**Hand-over note: carton packing cell**

I visited a young company that supplies packing lines to makers of rice, nuts and dried fruit. Its first users are waiting for working cells; after that it expects to sell 60 a year. It wants a SCARA carton packing cell: a four-axis arm with a bag infeed belt and a carton conveyor.

**The work.** Soft bags, 280 × 240 × 34 mm and up to 3 kg, arrive singly and often askew, at 860 mm over the floor. Six go flat into each open carton, which measures 360 × 276 × 264 mm outside, with 3 mm board. They want 10 bags a minute over two shifts. A bag may not fall more than 75 mm anywhere, or its seams burst.

**Neighbours.** Cartons come in on a line at 640 mm, and two full ones, 400 N together, may stand on ours. The user's sealer follows. It is coupled by M6 screws at 552 and 588 mm over the floor, on cheeks 484 mm apart. The control cabinet and the fence are separate, but both must plug in.

**The site**
- Floor space is 2.2 × 1.6 m, under a duct at 2.0 m.
- The cell may weigh 250 kg at most, because of a mezzanine floor.
- Supply is 230 V, 1.5 kW, and air at 6 bar.
- The hall is dusty, and everything is wiped down damp each day.

**Safety.** On an emergency stop or an open gate the arm must stop under control, without sinking or letting go of its bag. Nothing at the bags' side may hurt a hand.

**Our side.** We are machine builders with our own sheet-metal and machine shop. There will be no moulds or stamping dies for this, and two fitters build each cell.

The designer's answer:

## What the bags and cartons demand

Inside, the carton is 354 × 270 mm, so a bag has 15 mm a side across its width. Six layers stand 204 mm high. Ten bags a minute leave 6 s for each.

The load cases are 3 kg on the head, 150 N of push at the quill, 150 N on the pick table and 400 N on the carton line.

## Where the two lines stand

| Choice | Taken | Alternative | Why it loses |
|---|---|---|---|
| Lines | one on each side of the arm | both on one side | past half the column and the carton line, the infeed's middle lies 40 + 490 + 172 = 702 mm out |
| Reach | 325 + 275 = 600 mm | 450 mm | the pick lies 480 mm and the drop 505 mm from J1's axis |
| Picking | from a tray that squares the bag | off the moving belt | needs vision, and a 3° skew takes up nearly all the room at the carton's end |
| Holding | four bellows cups | side clamps | their fingers must fit in 15 mm |
| Column | 80 × 80 × 4 mm tube | 60 × 60 × 3 mm | 3.2 times as springy |

The pick lies 480 mm from J1's axis and the drop 505 mm. J1 turns 156° between them and J2 only 8°.

## Squaring a soft bag

The bag slides off the 860 mm belt on to a tray at 803 mm. A jaw pushes it up to 98 mm into the corner. The 25 mm cylinder closes the jaw by pulling on its 10 mm rod, and at 1.5 bar gives (491 − 79) mm² × 0.15 MPa = 62 N. The full 5.5 bar would give 227 N, too much for a hand or a bag.

## Getting down into the carton

J3 has 250 mm of working stroke. The lips travel from 985 to 735 mm over the floor. At the top, a hanging bag clears the carton's 904 mm rim by 985 − 34 − 904 = 47 mm. At the bottom, the first bag still falls 735 − 34 − 643 = 58 mm.

The head's hoses reach about 180 mm from its axis, and the carton's half-length is 177 mm. So the bag is laid 30 mm off the middle, which leaves 7 mm at one end.

Each cup is rated 60 N. In the swing, at the speed and acceleration worked out below, a 3 kg bag pulls sideways with 3 × 0.505 × √(4.2⁴ + 6.4²) = 28 N. At a friction of 0.4 the cups need 28 / 0.4 + 29 = 99 N. Each ejector feeds a diagonal pair, and one pair gives 120 N.

## Four axes, sized by the swing

The swing takes 1.3 s, so J1 accelerates at 4 × 2.72 / 1.3² = 6.4 rad/s² and peaks at 4.2 rad/s. Link masses are estimates.

| Axis | Needs | Drive | Gives, rated / peak |
|---|---|---|---|
| J1 | 3.6 kg m² × 6.4 = 23 N m | 400 W, strain wave 50:1 | 48 / 127 N m |
| J2 | 2.4 kg m × 0.325 m × 4.2² × sin 70° + 0.9 kg m² × 6.4 = 19 N m | 200 W, strain wave 50:1 | 24 / 70 N m |
| J3 | 5 kg × (9.8 + 2.0) = 59 N | 100 W, belt 30:45, 20 mm lead | 135 / 400 N |
| J4 | half a turn in 0.5 s: 0.05 kg m² × 50 = 2.5 N m | 100 W, two belts, 11.1:1 | 3.1 / 9 N m |

J4's peak pulls its last belt with 9 / 0.0382 = 236 N; the belt bears 300 N. Crossed roller bearings inside the reducers carry the links.

J3 and J4 share one hollow ball screw spline. Both motors need a brake, since the quill could otherwise screw itself down through a held nut. J3's brake holds 0.5 × 1.5 × 2π / 0.02 = 236 N against 49 N of weight.

With the arm stretched, the column's foot sees 73 N m of weight and 130 N × 1.2 m of swing: 229 N m / 29,350 mm³ = 8 MPa. Stiffness decides, not strength: the column's head moves about 0.3 mm.

## Moving the cartons

The gear motor gives 19 N m, doubled by a 30:60 belt. Two cartons at a friction of 0.3 need 120 N × 0.054 m = 6.5 N m. The belt runs at 0.19 m/s, so a carton is changed while the arm fetches the next bag. The line is 490 mm wide: the sealer's 484 mm plus two 3 mm sides.

## Sixty a year without moulds

| Pieces | Material | Process | What it asks of the shape |
|---|---|---|---|
| Base, inner arm, forearm chassis | A356 | sand-cast, milled | draft, open bays, holes to bolt them down |
| Three covers, quill tube | PA12 | powder printing | walls of 2 and 2.5 mm; 3.8 mm holes for the forearm cover's M3 screws, as its length scatters |
| J1 and J2 flanges | C45; 6061 | turned | all registers on one axis |
| Motor plates, stop plate | S235 | laser, zinc | flat; the motor plates have slots for belt tension |
| Nut plate, idler bracket, head carrier | 6061 | milled; laser and bored | bores square to a face |
| Pedestal, table, legs | 304 | sawn tube and laser-cut plate, welded | square cuts, room for weld beads |
| Conveyor sides, beds, tray, jaw | 304 | laser, bent | 3 and 2 mm sheet, open folds |
| Rollers | 304 | turned tube | bearing seats bored after welding |
| Carton guide strips | HDPE | sawn, tapped | slotted backings let them grow |
| End stops | TPU | sawn from tube | plain rings |

We buy servos, reducers, ball screw spline, brakes, belts, cups, ejectors, valves, cylinder with guide, drum motor, gear motor and feet.

## Hoses that follow the arm

A 30 mm conduit arches from base to forearm with power, signals and user air. Two hoses are tied to it and then hang in a free loop to the head, over 1,100 mm long where 930 mm is the most needed. This holds J4 to half a turn each way; the model still allows it a full one, so its limit must be cut to 180°. Laying the bag turned half round moves J4 from 8° to 40°, well inside that.

The cabinet's trunk and the fence's gate switch plug into a box behind the column.

## Building and servicing it

1. Weld, level and anchor the pedestal.
2. Build each conveyor from one side: bed, rollers and belt, then the other side plate.
3. Build the table with its tray and jaw.
4. Assemble the arm from the base up. The three belt drives are made up on the bench and lowered in as one with slack belts; their plates then slide back to tension them. The quill's tube is bonded on last.
5. Bolt the arm down, clamp on the head and tie the hoses.

The carton line's drive belt comes out past a 20 mm spacer on the axle. A new carton belt needs the far side plates off.

## Check against the brief

The model that follows still lacks the longer cup holders that are asked for below, and has no angles yet for the safety-rated limits of J1 and J2. Both hold up its release, and so do the other changes that this note asks for.

- **60 a year, no moulds or dies:** met; the three sand castings need only patterns, and the base a core box.
- **Two fitters:** to be tested on the first build.
- **10 bags a minute:** to be tested. Squaring 0.4, down 0.5, up 0.6, across 1.3, down 0.7, up 0.6 and back 1.3 make 5.4 s, or 11 a minute. That leaves 0.6 s for the vacuum to grip and let go; if it takes longer, the jaw must square the bag while the arm is still on its way back. A much faster line would need several bags at each pick.
- **Two shifts:** to be tested. The moves stay within rated torques.
- **3 kg:** met by calculation; grip on real film is to be tested.
- **Fall of 75 mm:** met on to the tray, with 57 mm; missed into the carton. There it is 58 mm with the cups' bellows at full length, but the vacuum draws them up, and the bag with them. The quill leaves no stroke for less. As only 17 mm remain for that draw, the 26 mm cup holders must be 20 mm longer: the bag then falls 38 mm plus the draw, and 27 mm are left over the carton's rim, where its sagging ends are to be tested. But over the pick table the lips then reach the tray's floor after 162 mm of J3's 250 mm, not 182 mm, so how far J3 may go down there has to be worked out first.
- **Six bags in the carton:** fits. With 7 mm at one end, the stopping place of the carton is to be tested.
- **Line heights and sealer:** met, 860 and 640 mm. The outfeed lies at 636 mm and has the M6 threads at 552 and 588 mm.
- **Two cartons, 400 N:** met. Under one carton's 200 N, a 360 mm strip of the 3 mm bed, resting only on its edges, sees 17.3 N m / 540 mm³ = 32 MPa, and 304 yields at about 210 MPa. The guides are a weak spot: each rail spans 1,075 mm and gives about 4 mm under 10 N. Each side needs a fourth post half-way, which cuts that to about 0.5 mm.
- **Floor:** met, about 1,980 × 1,370 mm over guides and stop buttons. The straight arm can reach beyond that, so its range is limited in teaching. That alone guards nobody, so the cabinet gets drives with safety-rated limits to hold J1 and J2 inside the fence, which makes them dearer, and both motors have safety-rated encoders for it.
- **Height:** met, about 1.63 m at the conduit. With J1 at the end of its range the conduit's ends stand about 120 mm closer, so it rises by at most 60 mm more.
- **250 kg:** to be weighed; estimates run from 185 to 211 kg.
- **Supply:** to be tested. The motors total 1,070 W at their shafts and the 24 V side takes 72 W, with losses on top; but at its peak the swing asks only 23 × 4.2 = 97 W of J1's 400 W. The two ejectors take about 80 l/min of air.
- **Cabinet and fence:** met; each has a keyed socket on the junction box.
- **Hands at the bags' side:** to be tested. The jaw closes with about 60 N, and guards box in the nips inside the infeed belt.
- **Dust:** to be tested. The forearm's covers leave 40 mm openings round the 20 mm quill, whose ball tracks are bare. So a closed tube stands on the upper opening and lifts off with the cover, a rubber plug shuts the quill's bore, and a felt ring inside the lower nut's stop ring wipes the tracks. Bored 18 mm, the felt can swell 1 mm into them, and they are 1 mm deep at most; its sealing, drag and wear are to be tested. To house it the stop rings are 12 mm long, where 6 mm would do for a stop, and that takes 6 mm more quill at each end. Round the lower ring a gap of 3 mm stays open to the nut's bearing; a second felt ring, in the nut cover, must close it.
- **Damp wiping:** met on 304 and painted faces. The pedestal's head box has open ends that must be wiped inside. Damp wiping isn't shown to be safe for the zinc-plated rear panel and socket plate, whose open D-sub sockets need caps, nor for the quill of bare bearing steel, which must be kept oiled.
- **Stops:** missed until the safety-rated limits have their angles; the rest is to be tested. The drives brake first, then both brakes close; the vacuum stays on and the jaw goes limp. J1's full 127 N m brakes the arm at 35 rad/s², and the bag then needs 3 × 0.505 × √(4.2⁴ + 35²) / 0.4 + 29 = 178 N of the four cups' 240 N. J1's urethane stop is only a last stop at low speed. From any higher speed the safety-rated limits must halt the arm before it gets there. J1 works to −82° and meets that stop at −133°, which leaves 51°. The run-out from full speed, with the drives' reaction time and also with the power lost, has to be worked out and must fit in that.

design.py (build123d, millimetres) builds the pieces and their assembly, and ends with product, the parts list, where each made piece names the folder of its shop programs. Its other words: bodies: what moves as one, the first standing still; joins: how the copies of a body hold; joints: a tree, each at 0 in the pose drawn; stops: copies that meet at the end of a range; couples: gears, screws, belts and cables; springs: their two ends; cables: drawn only; order: each copy with the way it comes from, and how far; show: about six seconds of the product at work; stands: false if it is held, hung or bolted down; mounted: what a wall, door or bench holds; yearly: how many are made in a year; spec: the ratings, loads, sizes and flows of such a product; drives: what moves each axis; tools: tool points with their payload; unit: two parts of one bought reducer or screw. Part 1 of 6:

FILE: design.py
"""SCARA carton packing cell: a four-axis arm with a four-cup head on a pedestal, an infeed belt, a pick table and a carton line.

The origin lies on the floor under J1. Bags and cartons run toward +x; the infeed and the pick table stand on the -y side.
"""
import math
from collections import namedtuple
from functools import cache

from build123d import *


# ---------------------------------------------------------------- axes
MOUNT_Z = 984  # the arm's mounting face over the floor
LINK_1 = 325
LINK_2 = 275  # J2 to the quill
J1_POSE, J2_POSE, J4_POSE = -70, 99, -29  # each from the straight arm
J1_LIMIT, J2_LIMIT, J4_LIMIT = 132, 150, 360
STROKE_DOWN, STROKE_UP, OVERTRAVEL = 210, 40, 3  # J3 works over 250, all that its quill allows; its stops lie a little beyond
ARM_Z, FOREARM_Z = 170, 228  # undersides of the two links over the mounting face
DRAFT, POCKET_DRAFT, CAST_FILLET = 1, 2, 3  # of the sand castings
LEAD_IN, SEAT_PLAY, BORED_PLAY = 0.5, 0.04, 0.02  # the play of a pilot in a milled seat, and in a bored one

# ---------------------------------------------------------------- standard parts
PITCH = {2.5: 0.45, 3: 0.5, 4: 0.7, 5: 0.8, 6: 1, 8: 1.25, 10: 1.5, 12: 1.75}
CLEAR = {3: 3.4, 4: 4.5, 5: 5.5, 6: 6.6, 8: 9, 10: 11}
CAP_HEAD = {2.5: (4.5, 2), 3: (5.5, 2.5), 4: (7, 3), 5: (8.5, 4), 6: (10, 5), 8: (13, 6)}  # ISO 4762: head, key
BUTTON_HEAD = {3: (5.7, 1.65, 2), 4: (7.6, 2.2, 2.5), 5: (9.5, 2.75, 3), 6: (10.5, 3.3, 4)}  # ISO 7380: head, height, key
HEXAGON = {4: (7, 2.8, 3.2), 5: (8, 3.5, 4.7), 6: (10, 4, 5.2), 8: (13, 5.3, 6.8), 10: (16, 6.4, 8.4), 12: (18, 7.5, 10.8)}  # ISO 4017 and 4032: flats, head, nut
FLANGE_HEAD = {6: (14.2, 6.6), 8: (18, 8.1)}  # DIN 6921: flange, height
WELD_NUT, WELD_HOLE, WELD_COLLAR = {6: (11, 5), 8: (14, 6.5)}, {6: 8, 8: 10.5}, 0.8  # DIN 929: flats and height; the sheet's hole; the height of the collar that centres it there
CLINCH_NUT, CLINCH_HOLE, CLINCH_SHANK = (11, 4), 8.7, 0.9  # self-clinching nut M6: body, the sheet's hole, and the shank in it
TAPPED = {3: 9, 4: 12, 6: 17, 8: 22}  # depth of a blind tapped hole
Bearing = namedtuple("Bearing", "bore outside width")
BEARING_6000, BEARING_6004 = Bearing(10, 26, 8), Bearing(20, 42, 12)
Servo = namedtuple("Servo", "frame length ear spigot spigot_h pcd screws shaft shaft_l")  # the usual 60 and 40 mm servo flanges
J1_SERVO = Servo(60, 112, 6, 50, 3, 70, 4, 14, 30)
J2_SERVO = J1_SERVO._replace(length=92)
J3_SERVO = J4_SERVO = Servo(40, 77, 5, 30, 2.5, 46, 2, 8, 35)  # ordered with the long shaft, for the brake
ENCODER_L, SHAFT_FLAT, SOCKET_OUT, SOCKET_W = 22, 0.5, 10, 10
Reducer = namedtuple("Reducer", "outside ring height output bore screw ring_pcd output_pcd ring_seal output_seal")  # hat-type strain wave units, sizes 25 and 20
J1_REDUCER = Reducer(110, 24, 34, 85, 63, 4, 102, 77, 88, 67)
J2_REDUCER = Reducer(90, 20, 29, 70, 50, 3, 84, 62, 70, 53)
RING_SCREWS, OUTPUT_SCREWS, REDUCER_RATIO, CORD = 12, 16, 50, 1.5
SEAL_DEPTH, SEAL_W = 1.2, 2.1  # of an O-ring's groove: a fifth of the cord is squeezed
SEAL_SEAT = SEAL_DEPTH / 2
GENERATOR_HUB, GENERATOR_WEB, END_SCREW = 26, 3, 5  # the hub's web is screwed down on the end of the motor's shaft
J1_GENERATOR_FOOT, J2_GENERATOR_FOOT, GENERATOR_SCREW = 3, -4, 4  # the hub's end from the reducer's face; its set screws from that end
Profile = namedtuple("Profile", "pitch land depth mouth root back")  # toothed belts: pitch line to land, groove depth and widths, pitch line to back
GT3, HTD3, HTD5 = Profile(3, 0.381, 1.2, 2, 1.3, 0.8), Profile(3, 0.381, 1.28, 1.96, 1.33, 0.8), Profile(5, 0.572, 2.2, 3.3, 2.2, 1.1)
Stage = namedtuple("Stage", "profile teeth big small width")  # a belt: its teeth, its wheels' teeth, its width
J3_STAGE = Stage(HTD3, 140, 45, 30, 9)
J4_FIRST, J4_SECOND = Stage(GT3, 90, 40, 16, 9), Stage(GT3, 124, 80, 18, 15)  # 3GT belts that bear 180 and 300 N; J4's peak asks 106 and 236 N
LINE_STAGE = Stage(HTD5, 210, 60, 30, 15)
PULLEY_FLANGE, PULLEY_PLAY, PULLEY_HUB_L, PULLEY_SUNK, TOOTH_TIP = 1.2, 1.3, 5.8, 5.5, 0.3


def pitch_radius(stage, teeth):
    return teeth * stage.profile.pitch / (2 * math.pi)


def centres(stage):
    """The distance between a stage's axes at which its belt is taut."""
    big, small, span = pitch_radius(stage, stage.big), pitch_radius(stage, stage.small), stage.teeth * stage.profile.pitch / 2
    for _ in range(20):
        lean = math.asin((big - small) / span)
        span = (stage.teeth * stage.profile.pitch - math.pi * (big + small) - 2 * lean * (big - small)) / (2 * math.cos(lean))
    return span


def pulley_width(stage):
    return stage.width + PULLEY_PLAY + 2 * PULLEY_FLANGE


def polar(radius, angle, centre=(0, 0)):
    return centre[0] + radius * math.cos(math.radians(angle)), centre[1] + radius * math.sin(math.radians(angle))


def bolt_circle(count, pcd, start=0, centre=(0, 0)):
    return [polar(pcd / 2, start + 360 * k / count, centre) for k in range(count)]


def both_sides(*points):
    return [(x, side * y) for x, y in points for side in (-1, 1)]


def motor_screws(servo, centre=(0, 0)):
    return bolt_circle(servo.screws, servo.pcd, 45, centre)


def ring_screws(reducer):
    return bolt_circle(RING_SCREWS, reducer.ring_pcd, 180 / RING_SCREWS)


def output_screws(reducer, centre=(0, 0)):
    return bolt_circle(OUTPUT_SCREWS, reducer.output_pcd, 180 / OUTPUT_SCREWS, centre)


# ---------------------------------------------------------------- base, from J1 and the mounting face
FOOT_X, FOOT_W, FOOT_T, FOOT_R = (-122, 62), 170, 10, 10
FOOT_MIDDLE, FOOT_SQUARE = -30, 150
FOOT_BOLTS = both_sides((FOOT_MIDDLE - FOOT_SQUARE / 2, FOOT_SQUARE / 2), (FOOT_MIDDLE + FOOT_SQUARE / 2, FOOT_SQUARE / 2))
FOOT_DOWELS, DOWEL_D, DOWEL_L, DOWEL_GRIP, DOWEL_PLAY, DOWEL_SLOT = both_sides((FOOT_MIDDLE, FOOT_SQUARE / 2)), 6, 16, 0.03, 0.02, 2
BASE_REAR, BASE_W, BASE_H, BASE_EDGE = -140, 126, 163, 5
BASE_NOSE_R, BASE_SEAT_Z = 61, 149
CREASE_X = (20, -36)  # where the flat flank ends, at the foot and at the top
BASE_WALL, BASE_FLANK, BASE_CEILING, BASE_ATTIC_X, BASE_BORE = 9, 14, 134, -72, 88
BASE_BORE_Z = BASE_CEILING - CAST_FILLET - 1
J1_FLANGE_D, J1_FLANGE_T = 124, 17
J1_PILOT_L, J1_MOTOR_RECESS, J1_MOTOR_SUNK, J1_REDUCER_PILOT = 4, 82, 6, 2
J1_REDUCER_Z = BASE_SEAT_Z + J1_FLANGE_T
J1_SHAFT_END = J1_MOTOR_SUNK + J1_SERVO.shaft_l - J1_FLANGE_T  # from the reducer's face
J1_STOP_R, J1_STOP_M, J1_BUFFER_D, J1_TRACK_D, J1_TRACK_Z = 75, 8, 24, 177, 160  # a buffer under the arm runs in a milled track
J1_STOPS = both_sides(polar(J1_STOP_R, J1_LIMIT + 1 + 2 * math.degrees(math.asin((J1_BUFFER_D + CAP_HEAD[J1_STOP_M][0]) / 4 / J1_STOP_R))))  # it meets a screw head one degree past the range
CONDUIT_X, CONDUIT_D, CONDUIT_THREAD, CONDUIT_BORE, FITTING_D, FITTING_H = -115, 30, 32, 27, 44, 38
RATING_PLATE, RATING_PLATE_AT = (96, 64, 0.5), (-86, 123)  # x and z on the near flank
WINDOW_W, WINDOW_Z, WINDOW_R = 82, (26, 146), 8
PANEL_W, PANEL_Z, PANEL_T = 112, (14, 157), 3
PANEL_SCREWS = [(y, z) for z in (21, 150) for y in (-50, 50)]  # y and z, as all places on the panel
POWER_GLAND, SIGNAL_GLAND = (-21, 44), (-21, 81)
POWER_GLAND_M, SIGNAL_GLAND_M = 20, 16
PANEL_AIR, AIR_THREAD, USER_TUBES = [(-29, 118), (-10, 118), (-20, 135)], 12, (6, 6, 4)
PANEL_DSUB, DSUB_CUT, DSUB_PITCH = (20, 136), (21, 11.5), 25  # D-sub shell size E, 15 ways
PANEL_NETWORK = (20, 118)  # M12 socket
EARTH_M, EARTH_STUD_L, TAG_T, TAG_L, PANEL_EARTH, PLATE_EARTH = 4, 12, 0.8, 18.3, (-34, 64), (135, 30)  # earth studs and their ring terminals
BATTERY_AT, BATTERY_BOX, BATTERY_SCREW, BATTERY_WALL, BATTERY_LEAD = (20, 66), (19, 68, 19), 39, 2, 26.5
TERMINAL, TERMINAL_PITCH, PANEL_TERMINAL, PLATE_TERMINAL = (36, 12, 22), 24, (-21, 101), (72, -30)  # motor power plugs
CELL_D, CELL_L, CELL_PAD = 14.5, 50.5, (14, 48, 2.5)  # AA, on a strip of 4 mm foam, which is drawn squeezed
BATTERY_BOARD, BATTERY_BOARD_HOLES, BOARD_T, BOARD_HOLE, BOARD_POST = (38, 66), (30, 58), 1.6, 3.2, 10
BATTERY_BOARD_PLUGS = {"controller": (0, -18), "forearm": (0, 18), "J1 encoder": (-9, 5), "battery": (12, 5)}

# ---------------------------------------------------------------- inner arm, from J1 and its underside
ARM_H, ARM_ROOT_R, ARM_TIP_R, ARM_EDGE = 48, 60, 52, 4
ARM_WALL, ARM_RIB_X, ARM_BOSS_R = 8, 172, 8
ARM_RECESS_D, ARM_RECESS_H = 112, 26  # round the J1 reducer
ARM_J1_SEAT = J1_REDUCER_Z + J1_REDUCER.height - ARM_Z
ARM_J1_GRIP, ARM_COUNTERBORE = 10, 8
ARM_J2_SEAT, ARM_J2_POCKET_D, ARM_J2_POCKET_H = 41, 86, 30
ARM_J2_RELIEF = (92, 2.5)  # in which the heads of the J2 ring's screws travel
ARM_FIXTURE_HOLES = bolt_circle(4, 81, 45, (LINK_1, 0))  # in that relief: the casting is bolted down through them while the J2 seat is finished
GREASE_PORTS, GREASE_PORT_BORE = [(0, 0), (LINK_1, 0)], (14, 34)  # on both axes, plugged; the raw casting is bolted down through them, the heads sunk in these counterbores
CAP_D, CAP_T, CAP_SCREWS = 92, 1.5, bolt_circle(3, 44)
BELLY_X, BELLY_INSET, BELLY_SCREWS = 89, 3, both_sides((105, 44), (ARM_RIB_X, 42), (255, 40))

# ---------------------------------------------------------------- forearm, from J2 and its underside
REAR_R, NOSE_R, FLANK_R, TUB_H = 57, 52, 900, 53
GROOVE_W, GROOVE_DEPTH = 28, 5  # down the back of chassis and cover
TUB_WALL, TUB_FLOOR = 6, 8
FIXTURE_M, PLUG_L, FIXTURE_HOLES = 8, 8, both_sides((66, 32), (218, 28))  # the casting is bolted down through these while it is bored; set screws close them
J2_SEAT_Z, J2_FLOOR_Z, J2_HOLE_D, J2_BOSS_R = 12, 20, 62, 52
J2_FLANGE_D, J2_FLANGE_T, J2_PILOT_L, J2_FLANGE_SCREWS = 90, 11, 5, bolt_circle(4, 82, 30)
J2_MOTOR_Z = J2_FLOOR_Z + J2_FLANGE_T
J2_SHAFT_END = J2_SERVO.shaft_l - J2_MOTOR_Z + J2_SEAT_Z
J2_STOP_X, J2_STOP_D, J2_STOP_L = 138, 20, 19.7  # meets the inner arm's flank two degrees past the range
SHOULDER_SCREW, J2_STOP_BOSS = (10, 20, 8, 13), (16, 14)  # ISO 7379: shoulder and its length, thread and its length; the boss over it
PAD_Y, PAD_R, PAD_TAPPED = 49, 6, 15  # the row of pads along each wall, and the depth of their holes
PADS = [(22, 62), (93, 105), (135, 157), (183, 230)]
BRACKET_SCREWS, NUT_PLATE_SCREWS = both_sides((PADS[0][0], PAD_Y), (40, PAD_Y)), both_sides((205, PAD_Y), (PADS[3][1], PAD_Y))
J4_PLATE_SCREWS = [*both_sides((PADS[0][1], PAD_Y)), (PADS[1][0], PAD_Y)]
J3_PLATE_SCREWS = [(PADS[1][1], -PAD_Y - 1), (PADS[2][0], -PAD_Y - 1), (PADS[2][0], PAD_Y)]  # the near two stand out, so that their washers clear the motor
IDLER_SCREWS = both_sides((PADS[2][1], PAD_Y), (PADS[3][0], PAD_Y))
NUT_DOWELS, NUT_DOWEL_D, NUT_DOWEL_L, NUT_DOWEL_HOLE, NUT_DOWEL_SLOT = both_sides((217.5, PAD_Y)), 4, 12, 10, 1  # they set the screw nut over the spline nut
PLATE_W, PLATE_T, PLATE_GAP, SLOT_TRAVEL, PULL_HOLE = 112, 5, 4, 6, 5  # the motor plates and the idler slide 3 each way
PLATE_WASHER = (9, 4.1, 0.8)  # hardened and captive; it bears on 21 mm2 beside a steel plate's slot and 25 on the idler's: 145 and 120 MPa at the screw's 3 kN
PLATE_EDGES = [(52, 52), (90, 104), (145, 145), (191, 191)]  # x of their edges at the near and the far wall; each plate starts a gap beyond the last
J4_PULL_AT, J3_PULL_AT = (78, PAD_Y), (120, PAD_Y)  # for the hook of the gauge that tensions the belt
QUILL_AT = (LINK_2, 0)
J3_BEARING, IDLER_BEARING = 189, 167.7  # directions from the quill to the J3 motor and to the idler
J3_MOTOR_AT = polar(centres(J3_STAGE), J3_BEARING, QUILL_AT)
IDLER_AT = polar(centres(J4_SECOND), IDLER_BEARING, QUILL_AT)
IDLER_TURN = IDLER_BEARING - 6 * 360 / J4_SECOND.small  # the teeth of both its belts are in mesh
J4_BEARING = 180 + IDLER_TURN % (360 / J4_FIRST.big)
J4_MOTOR_AT = polar(centres(J4_FIRST), J4_BEARING, IDLER_AT)
LOW_BELT_Z, HIGH_BELT_Z = 20, 41.5
MOTOR_Z = TUB_H + PLATE_T
PULLEY_TOP = HIGH_BELT_Z + pulley_width(J3_STAGE) / 2 + PULLEY_HUB_L
IDLER_FLAT = (27.5, PULLEY_TOP - 0.5)  # for the set screws of both pulleys
BRAKE_D, BRAKE_H, BRAKE_PCD, BRAKE_POST, BRAKE_SQUARE = 40, 16, 40, 24, 12
J3_BRAKE_TURN, J4_BRAKE_TURN = 24, 60  # the posts of each brake stand clear of its belt and of the pads
BRAKE_ROOM_D, BRAKE_ROOM_Z = BRAKE_D + 3, TUB_H - BRAKE_POST - BRAKE_H - 1  # milled out of the stop's boss and a pad
BRAKE_ROOM_AT = (J3_MOTOR_AT[0] + SLOT_TRAVEL / 2, J3_MOTOR_AT[1])  # where the J3 brake stands when its belt is slack
BRAKE_HUB_D, BRAKE_HUB_L, BRAKE_HUB_COLLAR, BRAKE_HUB_Z = 17, 12, 6, 23
BRAKE_LEAD_AT, LEAD_HOLE = (82, -13), 10  # with a snap bush that passes the leads' plugs
IDLER_BOSS_D, IDLER_BASE_T, IDLER_LIP, IDLER_LIP_D, IDLER_SPACER, IDLER_KEEPER_PCD = 40, 6, 5, 22, 12, 32
IDLER_H = IDLER_LIP + 2 * BEARING_6000.width + IDLER_SPACER
IDLER_FOOT, IDLER_COLLAR_D, IDLER_THREAD_L, IDLER_RELIEF = 10.5, 14, 10, (6.2, 2)
NUT_BODY_D, NUT_FLANGE_D, NUT_FLANGE_T, NUT_PCD, NUT_SLEEVE_D = 56, 72, 6, 64, 40  # ball screw spline 2020
NUT_FACE, NUT_END, NUT_PILOT_D, NUT_PILOT_L, NUT_PULLEY_PCD = 12, 31, 24, 4, 30  # the sleeve's faces from the flange's seat
NUT_SCREWS, NUT_PULLEY_SCREWS = bolt_circle(6, NUT_PCD, 30), bolt_circle(6, NUT_PULLEY_PCD)
NUT_PLATE_T, NUT_PLATE_W, NUT_PLATE_REAR, NUT_PLATE_NOSE, NUT_PLATE_NECK = 8, 108, 198, 39, 250
SCREW_NUT_Z = TUB_H + NUT_PLATE_T
SCREW_PULLEY_H, SPLINE_PULLEY_H, PULLEY_WEB, SCREW_PULLEY_DISH, SPLINE_PULLEY_DISH = 13, 17, 9, 36.4, 54
BUFFER_D, BUFFER_BORE = 34, 24.2  # a urethane ring at each end of J3's travel
STOP_PLATE_T, STOP_PLATE_NOSE, STOP_PLATE_BORE, STOP_PLATE_EDGE, STOP_POST_D = 5, 21, 26, 6, 7  # carries the upper ring clear of the turning nut
STOP_POSTS, STOP_PLATE_Z = NUT_SCREWS[1:5], SCREW_NUT_Z + NUT_END + 1
STOP_POST_L = STOP_PLATE_Z - SCREW_NUT_Z - NUT_FLANGE_T
FOREARM_BOARD, FOREARM_BOARD_HOLES, FOREARM_BOARD_X = (38, 84), (30, 76), 217
FOREARM_BOARD_PLUGS = {"harness": (-11, 0), "J2 encoder": (-9, 20), "J3 encoder": (-9, -18), "J4 encoder": (-9, 28), "J3 brake": (-12, -27), "J4 brake": (-9, -12),
                       "button": (0, -36), "lamp": (0, 37)}
COVER_H, COVER_WALL, COVER_DRAFT = 177, 2.5, 1.5
SHOULDER_INSET, SHOULDER_H, SHOULDER_KNEE, SHOULDER_FALL_R, SHOULDER_EDGE = 2, 152, 95, 400, 14
CREST_INSET, CREST_X, CREST_R, CREST_KNEE, CREST_FALL_R, CREST_EDGE = 1, 160, 34, 98, 115, 6
TOWER_H, TOWER_D, TOWER_FOOT_Z, TOWER_FOOT_D, TOWER_HOLE, TOWER_EDGE = 150, 46, 85, 52, 40, 1.5  # the top collar sinks into the tower
COVER_SCREWS, FLUTE_D, FLUTE_FLOOR, COVER_BOSS_R = both_sides((-21.5, 46.5), (262, 48)), 9, 3, 4.5
COVER_HOLE = 3.8  # round an M3: takes up the paint, and what the sintered cover's length scatters
COVER_WINDOW_X, COVER_WINDOW_W = (28, 94), 50
BRACKET_X, BRACKET_LEGS_X, BRACKET_SPAN, BRACKET_W, BRACKET_T, BRACKET_LAP = (-26, 97), (13, 49), 72, 56, 3, 18
BRACKET_TOP = COVER_H - COVER_WALL
LAMP_AT, BUTTON_AT, LAMP_M, TOP_AIR, TOP_DSUB, TOP_NETWORK = (40, -11), (40, 11), 12, [(62, -16), (62, 0), (62, 16)], (83, -9), (83, 16)
NUT_COVER = [(47, 0), (45, -8), (33, -19), (29.5, -20), (26, -36)]  # radius and height of its outline
NUT_COVER_SCREWS = bolt_circle(3, 83)

# ---------------------------------------------------------------- quill and head, in the forearm's heights
QUILL_D, QUILL_BORE, QUILL_LEAD, QUILL_Z, QUILL_TIP = 20, 14, 20, (-122, 336), 3  # a circlip on the tip backs the top collar
COLLAR_D, COLLAR_H, SLIT, COLLAR_SCREW_X, COLLAR_SCREW_SEAT = 36, 10, 1.5, 13.8, 7
TOP_COLLAR_Z = QUILL_Z[1] - QUILL_TIP - COLLAR_H
BUFFER_L = TOP_COLLAR_Z - STROKE_DOWN - OVERTRAVEL - STOP_PLATE_Z - STOP_PLATE_T
LOWER_COLLAR_Z = -NUT_END - BUFFER_L - OVERTRAVEL - STROKE_UP - COLLAR_H
WIPER_L = BUFFER_L - NUT_PILOT_L - 1  # a felt ring inside the lower stop ring, which the collar doesn't pinch
QUILL_PLUG = (17, 2, 10)  # head, its height, and the length in the quill's bore
QUILL_TUBE_WALL, QUILL_TUBE_LAP = 2, 12  # a closed tube on the cover's tower keeps dust off the quill
QUILL_TUBE_L = QUILL_Z[1] + QUILL_PLUG[1] + STROKE_UP + OVERTRAVEL + 3 + QUILL_TUBE_WALL - TOWER_H
CARRIER_W, CARRIER_T, CARRIER_R, CUP_PITCH = 160, 8, 16, 124
CARRIER_WINDOW, CARRIER_WINDOW_AT = (24, 60), (-52, 0)
CUPS = both_sides((-CUP_PITCH / 2, CUP_PITCH / 2), (CUP_PITCH / 2, CUP_PITCH / 2))
HUB_D, HUB_GRIP, HUB_FLANGE_D, HUB_FLANGE_T, HUB_SCREW_X, HUB_SCREW_SEAT, HUB_SCREW_Z = 42, 25, 58, 9, 15.5, 6, 14
HUB_SCREWS = [polar(25, angle) for angle in (110, 180, 250)]  # clear of the slit, so that its side can close
PLUNGER_M, PLUNGER_ROD, PLUNGER_GUIDE_L, PLUNGER_HEX, PLUNGER_SPRING_L, PLUNGER_STROKE = 16, 10, 32, 6, 36, 20
HOLDER_AF, HOLDER_L, PLUNGER_HEAD_L = 20, 26, 20
CUP_RING_T, BELLOWS_D, BELLOWS_L, LIP_D, LIP_L = 5, 50, 46, 60, 18
EJECTOR, EJECTORS, EJECTOR_SCREW = (56, 18, 24), both_sides((40, 37)), 14
VACUUM_SWITCH, VACUUM_SWITCH_X = (28, 10, 20), -10  # on each ejector's flank
HOSE_D, SUPPLY_D, PORT_L, LEAD_D = 6, 8, 3, 3  # air tubes, the release collars of their ports, and the switches' leads
UNION_D, UNION_L, UNION_X = 12, 38, 112  # in each supply hose, where the head is unplugged
TIE_W, TIE_T, TIE_REACH, TIE_BIGHT = 4.8, 1.3, 18.5, 6.5  # cable ties round the conduit and the hoses beside it
CARRIER_Z = QUILL_Z[0] - CARRIER_T
CUP_Z = CARRIER_Z - PLUNGER_HEX - PLUNGER_SPRING_L - HOLDER_L
LIP_Z = CUP_Z - CUP_RING_T - BELLOWS_L - LIP_L
ELBOW_Z, ELBOW_RISE, ELBOW_REACH = CARRIER_Z + PLUNGER_GUIDE_L + PLUNGER_HEAD_L, 14, 21

# ---------------------------------------------------------------- pedestal
SOLE, ANCHORS, ANCHOR_HOLE, ANCHOR_H, ANCHOR_WASHER = (250, 200, 15), both_sides((-105, 78), (105, 78)), 14, 40, (24, 13, 2.5)
COLUMN_W, COLUMN_WALL = 80, 4
GUSSET_H, GUSSET_T, GUSSET_TOE, LONG_GUSSET, SHORT_GUSSET = 115, 6, 6, 78, 52
HEAD_BOX, HEAD_WALL, TOP_PLATE = (200, 200, 100), 5, (196, 180, 12)
WEB_T, WEB_PLAY = 6, 0.5  # two webs in the head box carry its floor over the column's walls
HEAD_BOX_Z = MOUNT_Z - TOP_PLATE[2] - HEAD_BOX[2]
VALVE_Z, DUMP_Z, REGULATOR_Z, AIR_UNIT_SCREW, VALVE_PITCH = 470, 340, 250, 28, 22  # behind the column
JUNCTION, JUNCTION_Z, JUNCTION_SCREW, GLAND_L = (76, 150, 70), 660, 84, 14  # the box in which the cell's cables meet

# ---------------------------------------------------------------- pick table
STAND_X, STAND_Y, STAND_Z, STAND_TUBE, STAND_WALL = (134, 484), (-495, 5), (64, 714), 30, 1.5
TABLE_T, PLUG_T = 2, 12
LEG_TIE_Z, SPARE_LEAD_R = (140, 430, 653), 10  # three ties hold the spare length of the reed switches' leads behind the far left leg
FOOT_D, STUD_M, STUD_TOP = 80, 12, 115
TRAY_X, TRAY_Y, TRAY_Z, TRAY_T, TRAY_KINK, TRAY_LEAN = (172, 460), (-482, -128), (801, 873), 2, 829, 15
RUNNER_X, RUNNER_Y, RUNNER = (190, 385), (-464, -160), 20
PROP_W, PROP_FOOT, PROP_T, WELDMENT_HOLE = 32, 28, 3, 8  # an M6 bolt's hole in a weldment takes up what the welds pull
JAW_Y, JAW_STROKE, JAW_GAP = -142, 100, 3  # open, the jaw's foot stands in line with the infeed belt's edge; its gaps to the tray take no fingertip
FINGER_SPAN, FINGER_REACH, FINGER_T, FINGER_TOP, FINGER_SLOT, FINGER_SCREWS = 84, 30, 2, 860, 4, [(-16, 0), (16, 0)]  # two blades rise through narrow slots
CYLINDER_X, CYLINDER_Z, CYLINDER_NOSE_Y = 275, 782, -297
CYLINDER_D, CYLINDER_L, CYLINDER_CAP, ROD_END, ROD_GRIP = 30, 164, 17, 50 + JAW_STROKE, 15  # ISO 6432, 25 x 100, run out
CYLINDER_LUG, CYLINDER_NOSE_M, CYLINDER_NOSE_L, CYLINDER_SWITCHES = (90, 38, 5), 22, 22, (-38, -128)
SLIDE, SLIDE_ROD, SLIDE_RODS, SLIDE_SCREWS, YOKE = (79, 34, 66), 12, [(-29, 0), (29, 0)], both_sides((-18, 11), (18, 11)), (79, 30, 12)  # the cylinder's guide unit

# ---------------------------------------------------------------- conveyors
Conveyor = namedtuple("Conveyor", "y width low top roller roller_l roller_y belt_w tail drive legs rail_z")
INFEED = Conveyor(-290, 344, 789, 858, 60, 290, -290, 270, 103, -740, (-110, -690), 190)  # top: of the slider bed; tail, drive: x of the rollers
CARTON = Conveyor(485, 490, 481, 638, 108, 388, 509, 360, -750, 944, (480, 905, -680), 256)
SIDE_T, SIDE_LIP, SIDE_FOOT, BELT_T, RELIEF = 3, 22, 50, 2, 4
INFEED_X, INFEED_FOLDED, INFEED_NOSE_R = (-780, 143), 46, 24
INFEED_BED_X, INFEED_BED_H, INFEED_BOLTS = (-700, 46), 46, (-19, -620)
CARTON_X, CARTON_SPLIT, CARTON_BED_X, CARTON_BED_H = (-790, 985), -25, (-686, 880), 80
CARTON_SCREW_Z, CARTON_SCREWS = 576, [-580 + 102 * k for k in (0, 1, 2, 3, 4, 7, 9, 11, 13)]
SPLICE, SPLICE_SCREWS = (124, 120), [(CARTON_SPLIT + dx, z) for z in (CARTON_SCREW_Z, 512) for dx in (-40, 40)]
SPLICE_Z = 554
BEARING_PLATE_X, BEARING_PLATE_Z, OUTFEED_SCREWS = (872, CARTON_X[1]), (486, 648), [(972, 566), (972, 612)]
OUTFEED_X, OUTFEED_Z, OUTFEED_TONGUE = (960, 987, 1130), (540, 636), 975  # the tongue comes within 5 of the belt
SEALER_SCREWS = [(1086, 552), (1086, 588)]  # by which the sealer is coupled to the outfeed
CLIP_SCREW, CLIP_T, CLIP_W, CLIP_REACH, STOP_LEAD_D = (CARTON_SCREWS[1], 512), 1.2, 12, 12, 5  # holds a clip for the stop's lead inside the near side
LEG, LEG_WALL, LEG_Z, LEG_CAP, LEG_BOLT_X, LEG_BOLT_Y = 50, 2.5, 80, (100, 50, 6), 38, 17
TIE = (40, 30, 2)
AXLE_D, AXLE_BAR, ROLLER_WALL, ROLLER_CAP_L = 15, 25, 3, 16  # the axles' ends, and the bar between their journals
CROWN, CROWN_SHARE, ROLLER_SEAT = 0.5, 0.25, 0.2  # every roller tapers toward its ends, which keeps the belt in the middle; its bore is skimmed for the caps
AXLE_FLOAT, AXLE_SPACER = 0.5, 20  # the far bearing's end play each way; the gap through which the drive belt is changed
Nip = namedtuple("Nip", "width tip wall end stud_y")  # the guards inside both belts: their cheeks' tips, wall and flange from the roller
NIPS, NIP_GAP, NIP_SLOT = {CARTON: Nip(CARTON.belt_w, 30, 100, 150, 140), INFEED: Nip(INFEED.belt_w + 10, 20, 50, 105, 100)}, 3, 26
CIRCLIP_T, CIRCLIP_GROOVE, CIRCLIP_SLOT = 1.2, 19, 1.3  # DIN 471, 20 x 1.2
DRUM_FLATS, DRUM_PROUD = 12, 6  # the drum motor's shaft is keyed in the side plates, and stands out of them
EARTH_X, EARTH_Y = {INFEED: -250, CARTON: 10}, 30  # an earth stud under each conveyor
TAKE_UP, TAKE_UP_AHEAD, TAKE_UP_SLOT, TAKE_UP_BOLTS = (80, 44, 20), 28, (-28, 13), both_sides((-42, 15), (18, 15))  # from the tail axle
LINE_PULLEY_PCD, LINE_PULLEY_BORE = 60, 34
MOTOR_D, MOTOR_L, MOTOR_Y, GEAR_SHAFT, GEAR_FOOT, GEAR_OFFSET = 132, 195, 380, 18, 57, 40
GEAR_Z = CARTON.rail_z + LEG_CAP[2] + GEAR_FOOT
GEAR_X = CARTON.drive - math.sqrt(centres(LINE_STAGE) ** 2 - (CARTON.top - CARTON.roller / 2 - GEAR_Z) ** 2)
GEAR_BOLTS, SHELF_Y, SHELF_SLOT = both_sides((-35, 28), (35, 28)), (312, 424), (18, 11)
SHELF_SLOT_X = 3  # the gearbox slides 6 back, and 12 toward the roller, where the belt is slack enough to pass the pulley's flange
KEY_W, KEY_L, KEY_SUNK, KEY_PROUD = 6, 20, 3.5, 2.8  # DIN 6885, and its ways in shaft and hub
LINE_SLOPE = math.degrees(math.atan2(GEAR_Z - CARTON.top + CARTON.roller / 2, GEAR_X - CARTON.drive))
LINE_BELT_Y = CARTON.roller_y - CARTON.roller_l / 2 - pulley_width(LINE_STAGE) / 2
GUARD_Z, GUARD_T, GUARD_SCREW_Z, RIVET_HOLE, RIVET_HEAD = (226, 474), 1.5, (285, 439), 7, 1
HOOD_R, HOOD_DEPTH, HOOD_BACK, HOOD_POSTS, HOOD_HORN = (60, 38), 25, 12, [(200, 0), (330, 0)], 35  # round the carton line's drive belt, from its middle
HOOD_FOOT, HOOD_WINDOW, HOOD_SLOT = 70, 54, 25  # it stands on the motor shelf, lets the gearbox slide, and its lid slips off the axle
GEAR_BOSS_D, GEAR_BOSS_Y = 68, LINE_BELT_Y + HOOD_BACK + SIDE_T + 2 - MOTOR_Y
POSTS_X, POST, POST_Z, POST_BOLT_Z, POST_THREAD = (-655, 420, 850), (35, 20), (560, 745), (CARTON_SCREW_Z, 612), 18
RAILS_X, RAILS_Z, GUIDE, BACKING_T, STRAP, GUIDE_ROD, GUIDE_ROD_L = (-700, 970), (669, 764), (16, 12), 6, (25, 119, 6), 12, 150
FLARE_L, FLARE_ANGLE, FLARE_SCREWS, BACKING_BEND = 150, 10, (35, 125), 9  # the guides' mouth
STRIP_END, STRIP_PITCH, STRIP_SLOT = 20, 204, 10  # a strip is fast at its first screw, and grows along slots at the others
ROD_Z = sum(RAILS_Z) / 2
BOX, BOX_X, BOX_Y, BOX_WALL, BOX_PLAY = (360, 276, 264), -152, 490, 3, 4  # the carton, and its play between the guides
STOP_BOX, STOP_EAR_T, STOP_BRACKET_T, STOP_RISE = (68, 68, 52), 2, 4, 68  # the emergency stops
INFEED_STOP_Z = 735  # one stands on the carton line's far side, the other on the infeed's near rear leg; both lie beyond the head's sweep
BRIDGE_X, BRIDGE_W, BRIDGE_T, BRIDGE_Z, BRIDGE_END = -92, 40, 5, (800, 901), -222
BRIDGE_BEND = 8  # a tighter bend may crack this flat
BRIDGE_SLOT, BRIDGE_HIGH_HOLE = (810, 854), (BRIDGE_X + 15, 840)  # the bridge stands 36 over the belt; its bolt's upper hole lets it rise to 66
SENSOR_PLATE_X, SENSOR_PLATE_W, SENSOR_Y, SENSOR_Z, SENSOR_M, SENSOR_EYE_X = (-135, -25), 60, -255, 940, 18, -48
SENSOR_BOLTS = [(BRIDGE_X, SENSOR_Y + dy) for dy in (-20, 20)]
EYE_ARM_W, EYE_L, EYE_OUT = 60, 60, 25  # the carton sensor, which looks between the far guide rails
EYE_AT = (CARTON_SPLIT + (SPLICE[0] - EYE_ARM_W) / 2, ROD_Z)

# ---------------------------------------------------------------- places
BASE = Pos(0, 0, MOUNT_Z)
ARM = BASE * Rot(0, 0, J1_POSE) * Pos(0, 0, ARM_Z)
FOREARM = ARM * Pos(LINK_1, 0, FOREARM_Z - ARM_Z) * Rot(0, 0, J2_POSE)
HEAD = FOREARM * Pos(*QUILL_AT) * Rot(0, 0, J4_POSE)
PANEL = BASE * Location(Plane((BASE_REAR - PANEL_T, 0, 0), x_dir=(0, 1, 0), z_dir=(1, 0, 0)))
OVER = Rot(180, 0, 0)
FACING = {"+x": Rot(0, 90, 0), "-x": Rot(0, -90, 0), "+y": Rot(-90, 0, 0), "-y": Rot(90, 0, 0)}  # turns a piece's z that way
UPRIGHT = (Align.CENTER, Align.CENTER, Align.MIN)
HANGING = (Align.CENTER, Align.CENTER, Align.MAX)


# ================================================================ features
def half_section(*points):
    """The sketch to revolve about z, from radii and heights."""
    with BuildSketch(Plane.XZ) as section:
        Polygon(*points, align=None)
    return section.sketch


def post(d, z0, z1, at=((0, 0),), mode=Mode.ADD):
    with Locations(*[(x, y, min(z0, z1)) for x, y in at]):
        Cylinder(d / 2, abs(z1 - z0), align=UPRIGHT, mode=mode)


def drill(d, z0, z1, at=((0, 0),)):
    post(d, z0, z1, at, Mode.SUBTRACT)


def cross_drill(d, starts, way, depth):
    """Holes from these points along "+x", "-x", "+y" or "-y"."""
    with Locations(*[Pos(*start) * FACING[way] for start in starts]):
        Cylinder(d / 2, depth, align=UPRIGHT, mode=Mode.SUBTRACT)


def block(xs, ys, zs, mode=Mode.ADD):
    with Locations((sum(xs) / 2, sum(ys) / 2, sum(zs) / 2)):
        Box(abs(xs[1] - xs[0]), abs(ys[1] - ys[0]), abs(zs[1] - zs[0]), mode=mode)


def about(width, middle=0):
    return middle - width / 2, middle + width / 2


def lead_in(d, z, way, at=(0, 0)):
    """The chamfer at the mouth of a bore that opens up (1) or down (-1)."""
    with Locations(Pos(*at, z) * (OVER if way < 0 else Pos())):
        Cone(d / 2 - LEAD_IN, d / 2 + LEAD_IN, 2 * LEAD_IN, align=HANGING, mode=Mode.SUBTRACT)


def hexagon(flats, z):
    with BuildSketch(Plane.XY.offset(z)) as outline:
        RegularPolygon(flats / 2, 6, major_radius=False)
    return outline.sketch


def bent(plane, t, *points, radius=None):
    """The section of sheet t thick that lies to the left of these points; the inside radius is t, unless another is given."""
    radius = radius or t
    ways = [(Vector(*b) - Vector(*a)).normalized() for a, b in zip(points, points[1:])]
    lefts = [Vector(-way.Y, way.X) for way in ways]
    mitres = [lefts[0], *[(a + b) / (1 + a.dot(b)) for a, b in zip(lefts, lefts[1:])], lefts[-1]]
    near, far = [Vector(*p) for p in points], [Vector(*p) + t * mitre for p, mitre in zip(points, mitres)]
    with BuildSketch(plane) as section:
        Polygon(*near, *far[::-1], align=None)
        for k in range(1, len(points) - 1):
            outside, inside = (near[k], far[k]) if ways[k - 1].cross(ways[k]).Z > 0 else (far[k], near[k])
            fillet(section.vertices().sort_by_distance(inside)[0], radius)
            fillet(section.vertices().sort_by_distance(outside)[0], radius + t)
    return section.sketch


def two_circles(z, r0, x1, r1, flank=None):
    """The plan round a circle at the origin and one at x1, joined by tangents or by tangent arcs."""
    if flank:
        x = ((flank - r0) ** 2 - (flank - r1) ** 2 + x1 ** 2) / (2 * x1)
        y = math.sqrt((flank - r0) ** 2 - x ** 2)
        first, last = math.degrees(math.atan2(y, -x)), math.degrees(math.atan2(y, x1 - x))
    else:
        first = last = math.degrees(math.acos((r0 - r1) / x1))
    a, b = polar(r0, first), polar(r1, last, (x1, 0))
    with BuildSketch(Plane.XY.offset(z)) as plan:
        with BuildLine():
            ThreePointArc(a, (-r0, 0), (a[0], -a[1]))
            ThreePointArc(b, (x1 + r1, 0), (b[0], -b[1]))
            for side in (1, -1):
                ends = (a[0], side * a[1]), (b[0], side * b[1])
                RadiusArc(*ends, side * flank) if flank else Line(*ends)
        make_face()
    return plan.sketch


def lean(height, angle=DRAFT):
    return height * math.tan(math.radians(angle))


def flat_plate(size, radius=0, holes=()):
    """A plate on z = 0 about the origin; holes: (diameter, places)."""
    with BuildPart() as plate:
        with BuildSketch():
            RectangleRounded(*size[:2], radius) if radius else Rectangle(*size[:2])
        extrude(amount=size[2])
        for d, places in holes:
            drill(d, 0, size[2], places)
    return plate.part


def box_tube(w, h, wall, length):
    """Rectangular tube from z = 0 up."""
    with BuildPart() as tube:
        with BuildSketch():
            RectangleRounded(w, h, 2 * wall)
            RectangleRounded(w - 2 * wall, h - 2 * wall, wall, mode=Mode.SUBTRACT)
        extrude(amount=length)
    return tube.part


def sleeve(d, bore, length):
    with BuildPart() as ring:
        post(d, 0, length)
        drill(bore, 0, length)
    return ring.part


def corners(size):
    return both_sides((-size[0] / 2, size[1] / 2), (size[0] / 2, size[1] / 2))


def moved(points, by):
    return [(x + by[0], y + by[1]) for x, y in points]


# ================================================================ base and J1
def base_skin(rear=BASE_REAR, below=0, above=0):
    """The base's outer body; the pattern maker asks for it with stock."""
    with BuildPart() as box:
        with BuildSketch(Plane.YZ.offset(rear)) as section:
            Trapezoid(BASE_W + 2 * lean(below), BASE_H + below + above, 90 - DRAFT, align=(Align.CENTER, Align.MIN))
            if not above:
                fillet(section.vertices().group_by(Axis.Y)[-1], BASE_EDGE)
        extrude(amount=CREASE_X[0] + 10 - rear)
    slope = (CREASE_X[1] - CREASE_X[0]) / (BASE_H - FOOT_T)
    with BuildPart() as skin:
        add(box.part.moved(Pos(0, 0, -below)))
        split(bisect_by=Plane((CREASE_X[0], 0, FOOT_T), z_dir=(-1, 0, slope)))
        with Locations((0, 0, FOOT_T / 2)):
            Cone(BASE_NOSE_R, BASE_NOSE_R - lean(BASE_SEAT_Z + above), BASE_SEAT_Z + above - FOOT_T / 2, align=UPRIGHT)
        with BuildSketch(Plane.XY.offset(-below)):
            with Locations((sum(FOOT_X) / 2, 0)):
                RectangleRounded(FOOT_X[1] - FOOT_X[0], FOOT_W, FOOT_R)
        extrude(amount=FOOT_T + below, taper=DRAFT)
        fillet([e for e in skin.edges().filter_by_position(Axis.Z, FOOT_T - 0.1, FOOT_T + 0.1).filter_by(Axis.X) if BASE_W / 2 - 1 < abs(e.center().Y) < BASE_W / 2 and e.length > FOOT_SQUARE / 2], CAST_FILLET)
    return skin.part


def base_room(below=0):
    """The cored room for the J1 motor, the battery board and the cables."""
    half, rear = BASE_W / 2 - BASE_FLANK, BASE_REAR + BASE_WALL
    with BuildPart() as room:
        with BuildSketch() as plan:
            with Locations(((rear - 20) / 2, 0)):
                RectangleRounded(-20 - rear, 2 * half, 8)
            Circle(BASE_NOSE_R - BASE_FLANK)
        extrude(amount=BASE_CEILING, taper=DRAFT)
        fillet(room.edges().group_by(Axis.Z)[-1], CAST_FILLET)
        if below:
            extrude(plan.sketch, amount=-below, taper=3 * DRAFT)
        with BuildSketch(Plane.XY.offset(BASE_BORE_Z)):
            with Locations(((rear + BASE_ATTIC_X) / 2, 0)):
                RectangleRounded(BASE_ATTIC_X - rear - 2 * lean(BASE_CEILING) - 1, 2 * (half - lean(BASE_CEILING)) - 1, 8)
        extrude(amount=BASE_H - BASE_WALL - BASE_BORE_Z, taper=DRAFT)
        fillet(room.edges().group_by(Axis.Z)[-1], CAST_FILLET)
    return room.part


def dowel_slot(at=FOOT_DOWELS[1], d=DOWEL_D, length=DOWEL_SLOT):
    """A second dowel only keeps its piece from turning."""
    with BuildSketch() as slot:
        with Locations(at):
            SlotCenterToCenter(length, d + SEAT_PLAY, rotation=90)
    return slot.sketch


def make_base():
    with BuildPart() as base:
        add(base_skin())
        add(base_room(), mode=Mode.SUBTRACT)
        drill(J1_FLANGE_D + 2, BASE_SEAT_Z, BASE_H)  # seat of the motor flange
        drill(BASE_BORE, BASE_BORE_Z, BASE_SEAT_Z)
        lead_in(BASE_BORE, BASE_SEAT_Z, 1)
        drill(4, BASE_SEAT_Z - TAPPED[4], BASE_SEAT_Z, ring_screws(J1_REDUCER))
        drill(J1_TRACK_D, J1_TRACK_Z, BASE_H)
        drill(J1_STOP_M, J1_TRACK_Z - TAPPED[J1_STOP_M], J1_TRACK_Z, J1_STOPS)
        drill(CONDUIT_THREAD, WINDOW_Z[1] - 1, BASE_H, [(CONDUIT_X, 0)])  # M32 x 1.5
        drill(CLEAR[8], 0, FOOT_T, FOOT_BOLTS)
        drill(DOWEL_D + DOWEL_PLAY, 0, FOOT_T, FOOT_DOWELS[:1])
        extrude(dowel_slot(), amount=FOOT_T, mode=Mode.SUBTRACT)
        with BuildSketch(Plane.YZ.offset(BASE_REAR)):  # window behind the panel
            with Locations((0, sum(WINDOW_Z) / 2)):
                RectangleRounded(WINDOW_W, WINDOW_Z[1] - WINDOW_Z[0], WINDOW_R)
        extrude(amount=BASE_WALL + 5, mode=Mode.SUBTRACT)
        cross_drill(4, [(BASE_REAR, y, z) for y, z in PANEL_SCREWS], "+x", TAPPED[4])
    return base.part


def make_j1_stop():
    """A urethane ring, bonded round the head of the arm's stop screw."""
    return sleeve(J1_BUFFER_D, CAP_HEAD[J1_STOP_M][0] + 0.2, J1_STOP_M)


def make_rating_plate():
    return flat_plate(RATING_PLATE, 2)


def motor_seat(face, way):
    """From the hole for the wave generator's hub out to the motor's face: the spigot's bore, and the step for its O-ring."""
    spigot, step, floor = J1_SERVO.spigot / 2 + 0.01, J1_SERVO.spigot / 2 + SEAL_W, face + way * (J1_SERVO.spigot_h + 0.5)
    return [(GENERATOR_HUB / 2 + 2, floor), (spigot, floor), (spigot, face + way * (SEAL_DEPTH + 0.3)), (spigot + 0.3, face + way * SEAL_DEPTH), (step, face + way * SEAL_DEPTH), (step, face)]


def j1_flange_outline():
    c, pilot, boss = LEAD_IN, BASE_BORE / 2 - 0.02, J1_REDUCER.bore / 2 - 0.02
    top = J1_FLANGE_T
    return [*motor_seat(J1_MOTOR_SUNK, 1), (J1_MOTOR_RECESS / 2, J1_MOTOR_SUNK), (J1_MOTOR_RECESS / 2, -J1_PILOT_L), (pilot - c, -J1_PILOT_L), (pilot, c - J1_PILOT_L), (pilot, 0),
            (J1_FLANGE_D / 2 - 2, 0), (J1_FLANGE_D / 2, 2), (J1_FLANGE_D / 2, top - 1), (J1_FLANGE_D / 2 - 1, top), (boss, top),
            (boss, top + J1_REDUCER_PILOT - c), (boss - c, top + J1_REDUCER_PILOT), (GENERATOR_HUB / 2 + 2, top + J1_REDUCER_PILOT)]


def make_j1_flange():
    with BuildPart() as flange:
        revolve(half_section(*j1_flange_outline()), Axis.Z)
        drill(CLEAR[4], 0, J1_FLANGE_T, ring_screws(J1_REDUCER))
        drill(4, J1_MOTOR_SUNK, J1_MOTOR_SUNK + TAPPED[3], motor_screws(J1_SERVO))
    return flange.part


def dsub_holes(at, across=False):
    return [(at[0] + (0 if across else k), at[1] + (k if across else 0)) for k in about(DSUB_PITCH)]


BATTERY_SCREWS = [(BATTERY_AT[0], z) for z in about(2 * BATTERY_SCREW, BATTERY_AT[1])]
PANEL_TERMINAL_SCREWS = [(y, PANEL_TERMINAL[1]) for y in about(TERMINAL_PITCH, PANEL_TERMINAL[0])]
PLATE_TERMINAL_SCREWS = [(x, PLATE_TERMINAL[1]) for x in about(TERMINAL_PITCH, PLATE_TERMINAL[0])]
BATTERY_BOARD_POSTS = moved(corners(BATTERY_BOARD_HOLES), BATTERY_AT)

def make_rear_panel():
    """Drawn flat: its x is the base's y, its y the height, and z points into the base."""
    with BuildPart() as panel:
        with BuildSketch():
            with Locations((0, sum(PANEL_Z) / 2)):
                RectangleRounded(PANEL_W, PANEL_Z[1] - PANEL_Z[0], 4)
            with Locations(PANEL_DSUB):
                RectangleRounded(*DSUB_CUT, 2, mode=Mode.SUBTRACT)
        extrude(amount=PANEL_T)
        drill(CLEAR[4], 0, PANEL_T, PANEL_SCREWS)
        drill(POWER_GLAND_M + 0.4, 0, PANEL_T, [POWER_GLAND])
        drill(SIGNAL_GLAND_M + 0.4, 0, PANEL_T, [SIGNAL_GLAND])
        drill(AIR_THREAD + 0.4, 0, PANEL_T, [*PANEL_AIR, PANEL_NETWORK])
        drill(CLEAR[3], 0, PANEL_T, PANEL_TERMINAL_SCREWS)
        drill(LEAD_HOLE, 0, PANEL_T, [(BATTERY_AT[0], BATTERY_AT[1] + BATTERY_LEAD)])
        drill(3, 0, PANEL_T, [*BATTERY_SCREWS, *BATTERY_BOARD_POSTS])
        drill(EARTH_M, 0, PANEL_T, [PANEL_EARTH])
        drill(2.5, 0, PANEL_T, dsub_holes(PANEL_DSUB))
    return panel.part


def make_battery_cover():
    """Holds the back-up cell against the panel, on z = 0."""
    w, length, h = BATTERY_BOX
    with BuildPart() as cover:
        with BuildSketch():
            RectangleRounded(w, length, 3)
        extrude(amount=h)
        fillet(cover.edges().group_by(Axis.Z)[-1], 2)
        with BuildSketch():
            SlotCenterToCenter(2 * BATTERY_SCREW, 9, rotation=90)
        extrude(amount=3)
        block(about(w - 2 * BATTERY_WALL), about(length - 2 * BATTERY_WALL), (0, h - BATTERY_WALL), Mode.SUBTRACT)
        block(about(w - 2), about(BATTERY_WALL, length / 2 - CELL_L - 1.5 * BATTERY_WALL - 0.5), (h - 7, h - 1))  # keeps the cell off its leads
        drill(CLEAR[3], 0, 3, [(0, y) for y in about(2 * BATTERY_SCREW)])
    return cover.part


def make_battery_board():
    return flat_plate((*BATTERY_BOARD, BOARD_T), 0, [(BOARD_HOLE, corners(BATTERY_BOARD_HOLES))])


# ================================================================ inner arm and J2
def arm_plan(z, inset=0):
    return two_circles(z, ARM_ROOT_R - inset, LINK_1, ARM_TIP_R - inset)


def arm_skin(below=0):
    with BuildPart() as skin:
        extrude(arm_plan(-below, -lean(below)), amount=ARM_H + below, taper=DRAFT)
        fillet(skin.edges().group_by(Axis.Z)[-1], ARM_EDGE)
    return skin.part


def arm_pockets(below=0):
    """The two bays between the walls, the cross rib and the screw bosses."""
    with BuildSketch() as plan:
        add(arm_plan(0, ARM_WALL))
        Circle(ARM_RECESS_D / 2 + ARM_WALL, mode=Mode.SUBTRACT)
        with Locations((LINK_1, 0)):
            Circle(ARM_J2_POCKET_D / 2 + ARM_WALL, mode=Mode.SUBTRACT)
        with Locations((ARM_RIB_X, 0)):
            Rectangle(ARM_WALL, 2 * ARM_ROOT_R, mode=Mode.SUBTRACT)
        with Locations((J1_STOP_R - 10, 0)):
            SlotCenterToCenter(20, 2.5 * J1_STOP_M, mode=Mode.SUBTRACT)
        with Locations(*[(x, y + math.copysign(10, y)) for x, y in BELLY_SCREWS]):
            SlotCenterToCenter(20, 2 * ARM_BOSS_R - 4, rotation=90, mode=Mode.SUBTRACT)
        offset(amount=-5)
        offset(amount=5)
    with BuildPart() as pockets:
        extrude(plan.sketch, amount=ARM_H - ARM_WALL, dir=(0, 0, 1), taper=POCKET_DRAFT)
        fillet(pockets.edges().group_by(Axis.Z)[-1], CAST_FILLET)
        if below:
            extrude(plan.sketch, amount=below, dir=(0, 0, -1), taper=POCKET_DRAFT)
    return pockets.part


def make_inner_arm():
    j2, j1_screws = [(LINK_1, 0)], output_screws(J1_REDUCER)
    with BuildPart() as arm:
        add(arm_skin())
        add(arm_pockets(), mode=Mode.SUBTRACT)
        drill(ARM_RECESS_D, 0, ARM_RECESS_H)
        drill(J1_REDUCER.output + SEAT_PLAY, 0, ARM_J1_SEAT)
        lead_in(J1_REDUCER.output, ARM_RECESS_H, -1)
        drill(CLEAR[4], ARM_J1_SEAT, ARM_H, j1_screws)
        drill(ARM_COUNTERBORE, ARM_J1_SEAT + ARM_J1_GRIP, ARM_H, j1_screws)
        drill(CAP_D + 0.6, ARM_H - CAP_T, ARM_H)
        drill(3, ARM_H - CAP_T - TAPPED[3], ARM_H, CAP_SCREWS)
        drill(ARM_J2_RELIEF[0], ARM_H - ARM_J2_RELIEF[1], ARM_H, j2)
        drill(J2_REDUCER.output + SEAT_PLAY, ARM_J2_SEAT, ARM_H, j2)
        lead_in(J2_REDUCER.output, ARM_H - ARM_J2_RELIEF[1], 1, j2[0])
        drill(ARM_J2_POCKET_D, 0, ARM_J2_POCKET_H, j2)
        drill(CLEAR[3], ARM_J2_POCKET_H, ARM_J2_SEAT, output_screws(J2_REDUCER, j2[0]))
        drill(CLEAR[4], ARM_J2_POCKET_H, ARM_H, ARM_FIXTURE_HOLES)
        drill(FIXTURE_M, 0, ARM_H, GREASE_PORTS)
        drill(GREASE_PORT_BORE[0], 0, GREASE_PORT_BORE[1], GREASE_PORTS)
        with Locations(*[(x, y, GREASE_PORT_BORE[1]) for x, y in GREASE_PORTS]):
            Cone(GREASE_PORT_BORE[0] / 2, 0, 0.3 * GREASE_PORT_BORE[0], align=UPRIGHT, mode=Mode.SUBTRACT)
        drill(4, 0, TAPPED[4], BELLY_SCREWS)
        drill(J1_STOP_M, 0, TAPPED[J1_STOP_M], [(J1_STOP_R, 0)])
    return arm.part


def make_arm_cap():
    with BuildPart() as cap:
        post(CAP_D, 0, CAP_T)
        drill(CLEAR[3], 0, CAP_T, CAP_SCREWS)
    return cap.part


def make_belly_plate():
    with BuildPart() as plate:
        with BuildSketch() as plan:
            add(arm_plan(0, BELLY_INSET))
            split(bisect_by=Plane.YZ.offset(BELLY_X))
            fillet(plan.vertices().group_by(Axis.X)[0], 6)
        extrude(amount=CAP_T, dir=(0, 0, 1))
        drill(CLEAR[4], 0, CAP_T, BELLY_SCREWS)
    return plate.part


def j2_flange_outline():
    c, pilot, top = LEAD_IN, (J2_HOLE_D - BORED_PLAY) / 2, J2_FLANGE_T
    return [(GENERATOR_HUB / 2 + 2, -J2_PILOT_L), (pilot - c, -J2_PILOT_L), (pilot, c - J2_PILOT_L), (pilot, 0), (J2_FLANGE_D / 2 - c, 0), (J2_FLANGE_D / 2, c),
            (J2_FLANGE_D / 2, top - c), (J2_FLANGE_D / 2 - c, top), *motor_seat(top, -1)[::-1]]


def make_j2_flange():
    with BuildPart() as flange:
        revolve(half_section(*j2_flange_outline()), Axis.Z)
        drill(CLEAR[4], 0, J2_FLANGE_T, J2_FLANGE_SCREWS)
        drill(4, J2_FLANGE_T - TAPPED[3], J2_FLANGE_T, motor_screws(J2_SERVO))
    return flange.part


def make_j2_stop():
    return sleeve(J2_STOP_D, SHOULDER_SCREW[0] + 0.2, J2_STOP_L)


# ================================================================ forearm
def forearm_plan(z, inset=0):
    return two_circles(z, REAR_R - inset, LINK_2, NOSE_R - inset, FLANK_R - inset)


def chassis_skin(below=0, above=0):
    top, back = TUB_H + above, GROOVE_DEPTH - REAR_R
    with BuildPart() as skin:
        extrude(forearm_plan(top, -lean(above)), amount=top + below, dir=(0, 0, -1), taper=DRAFT)
        with BuildSketch(Plane.XY.offset(top)):
            with Locations((back - 10, 0)):
                RectangleRounded(20, GROOVE_W, 3)
        extrude(amount=top + below, dir=(0, 0, -1), taper=-DRAFT, mode=Mode.SUBTRACT)
    return skin.part
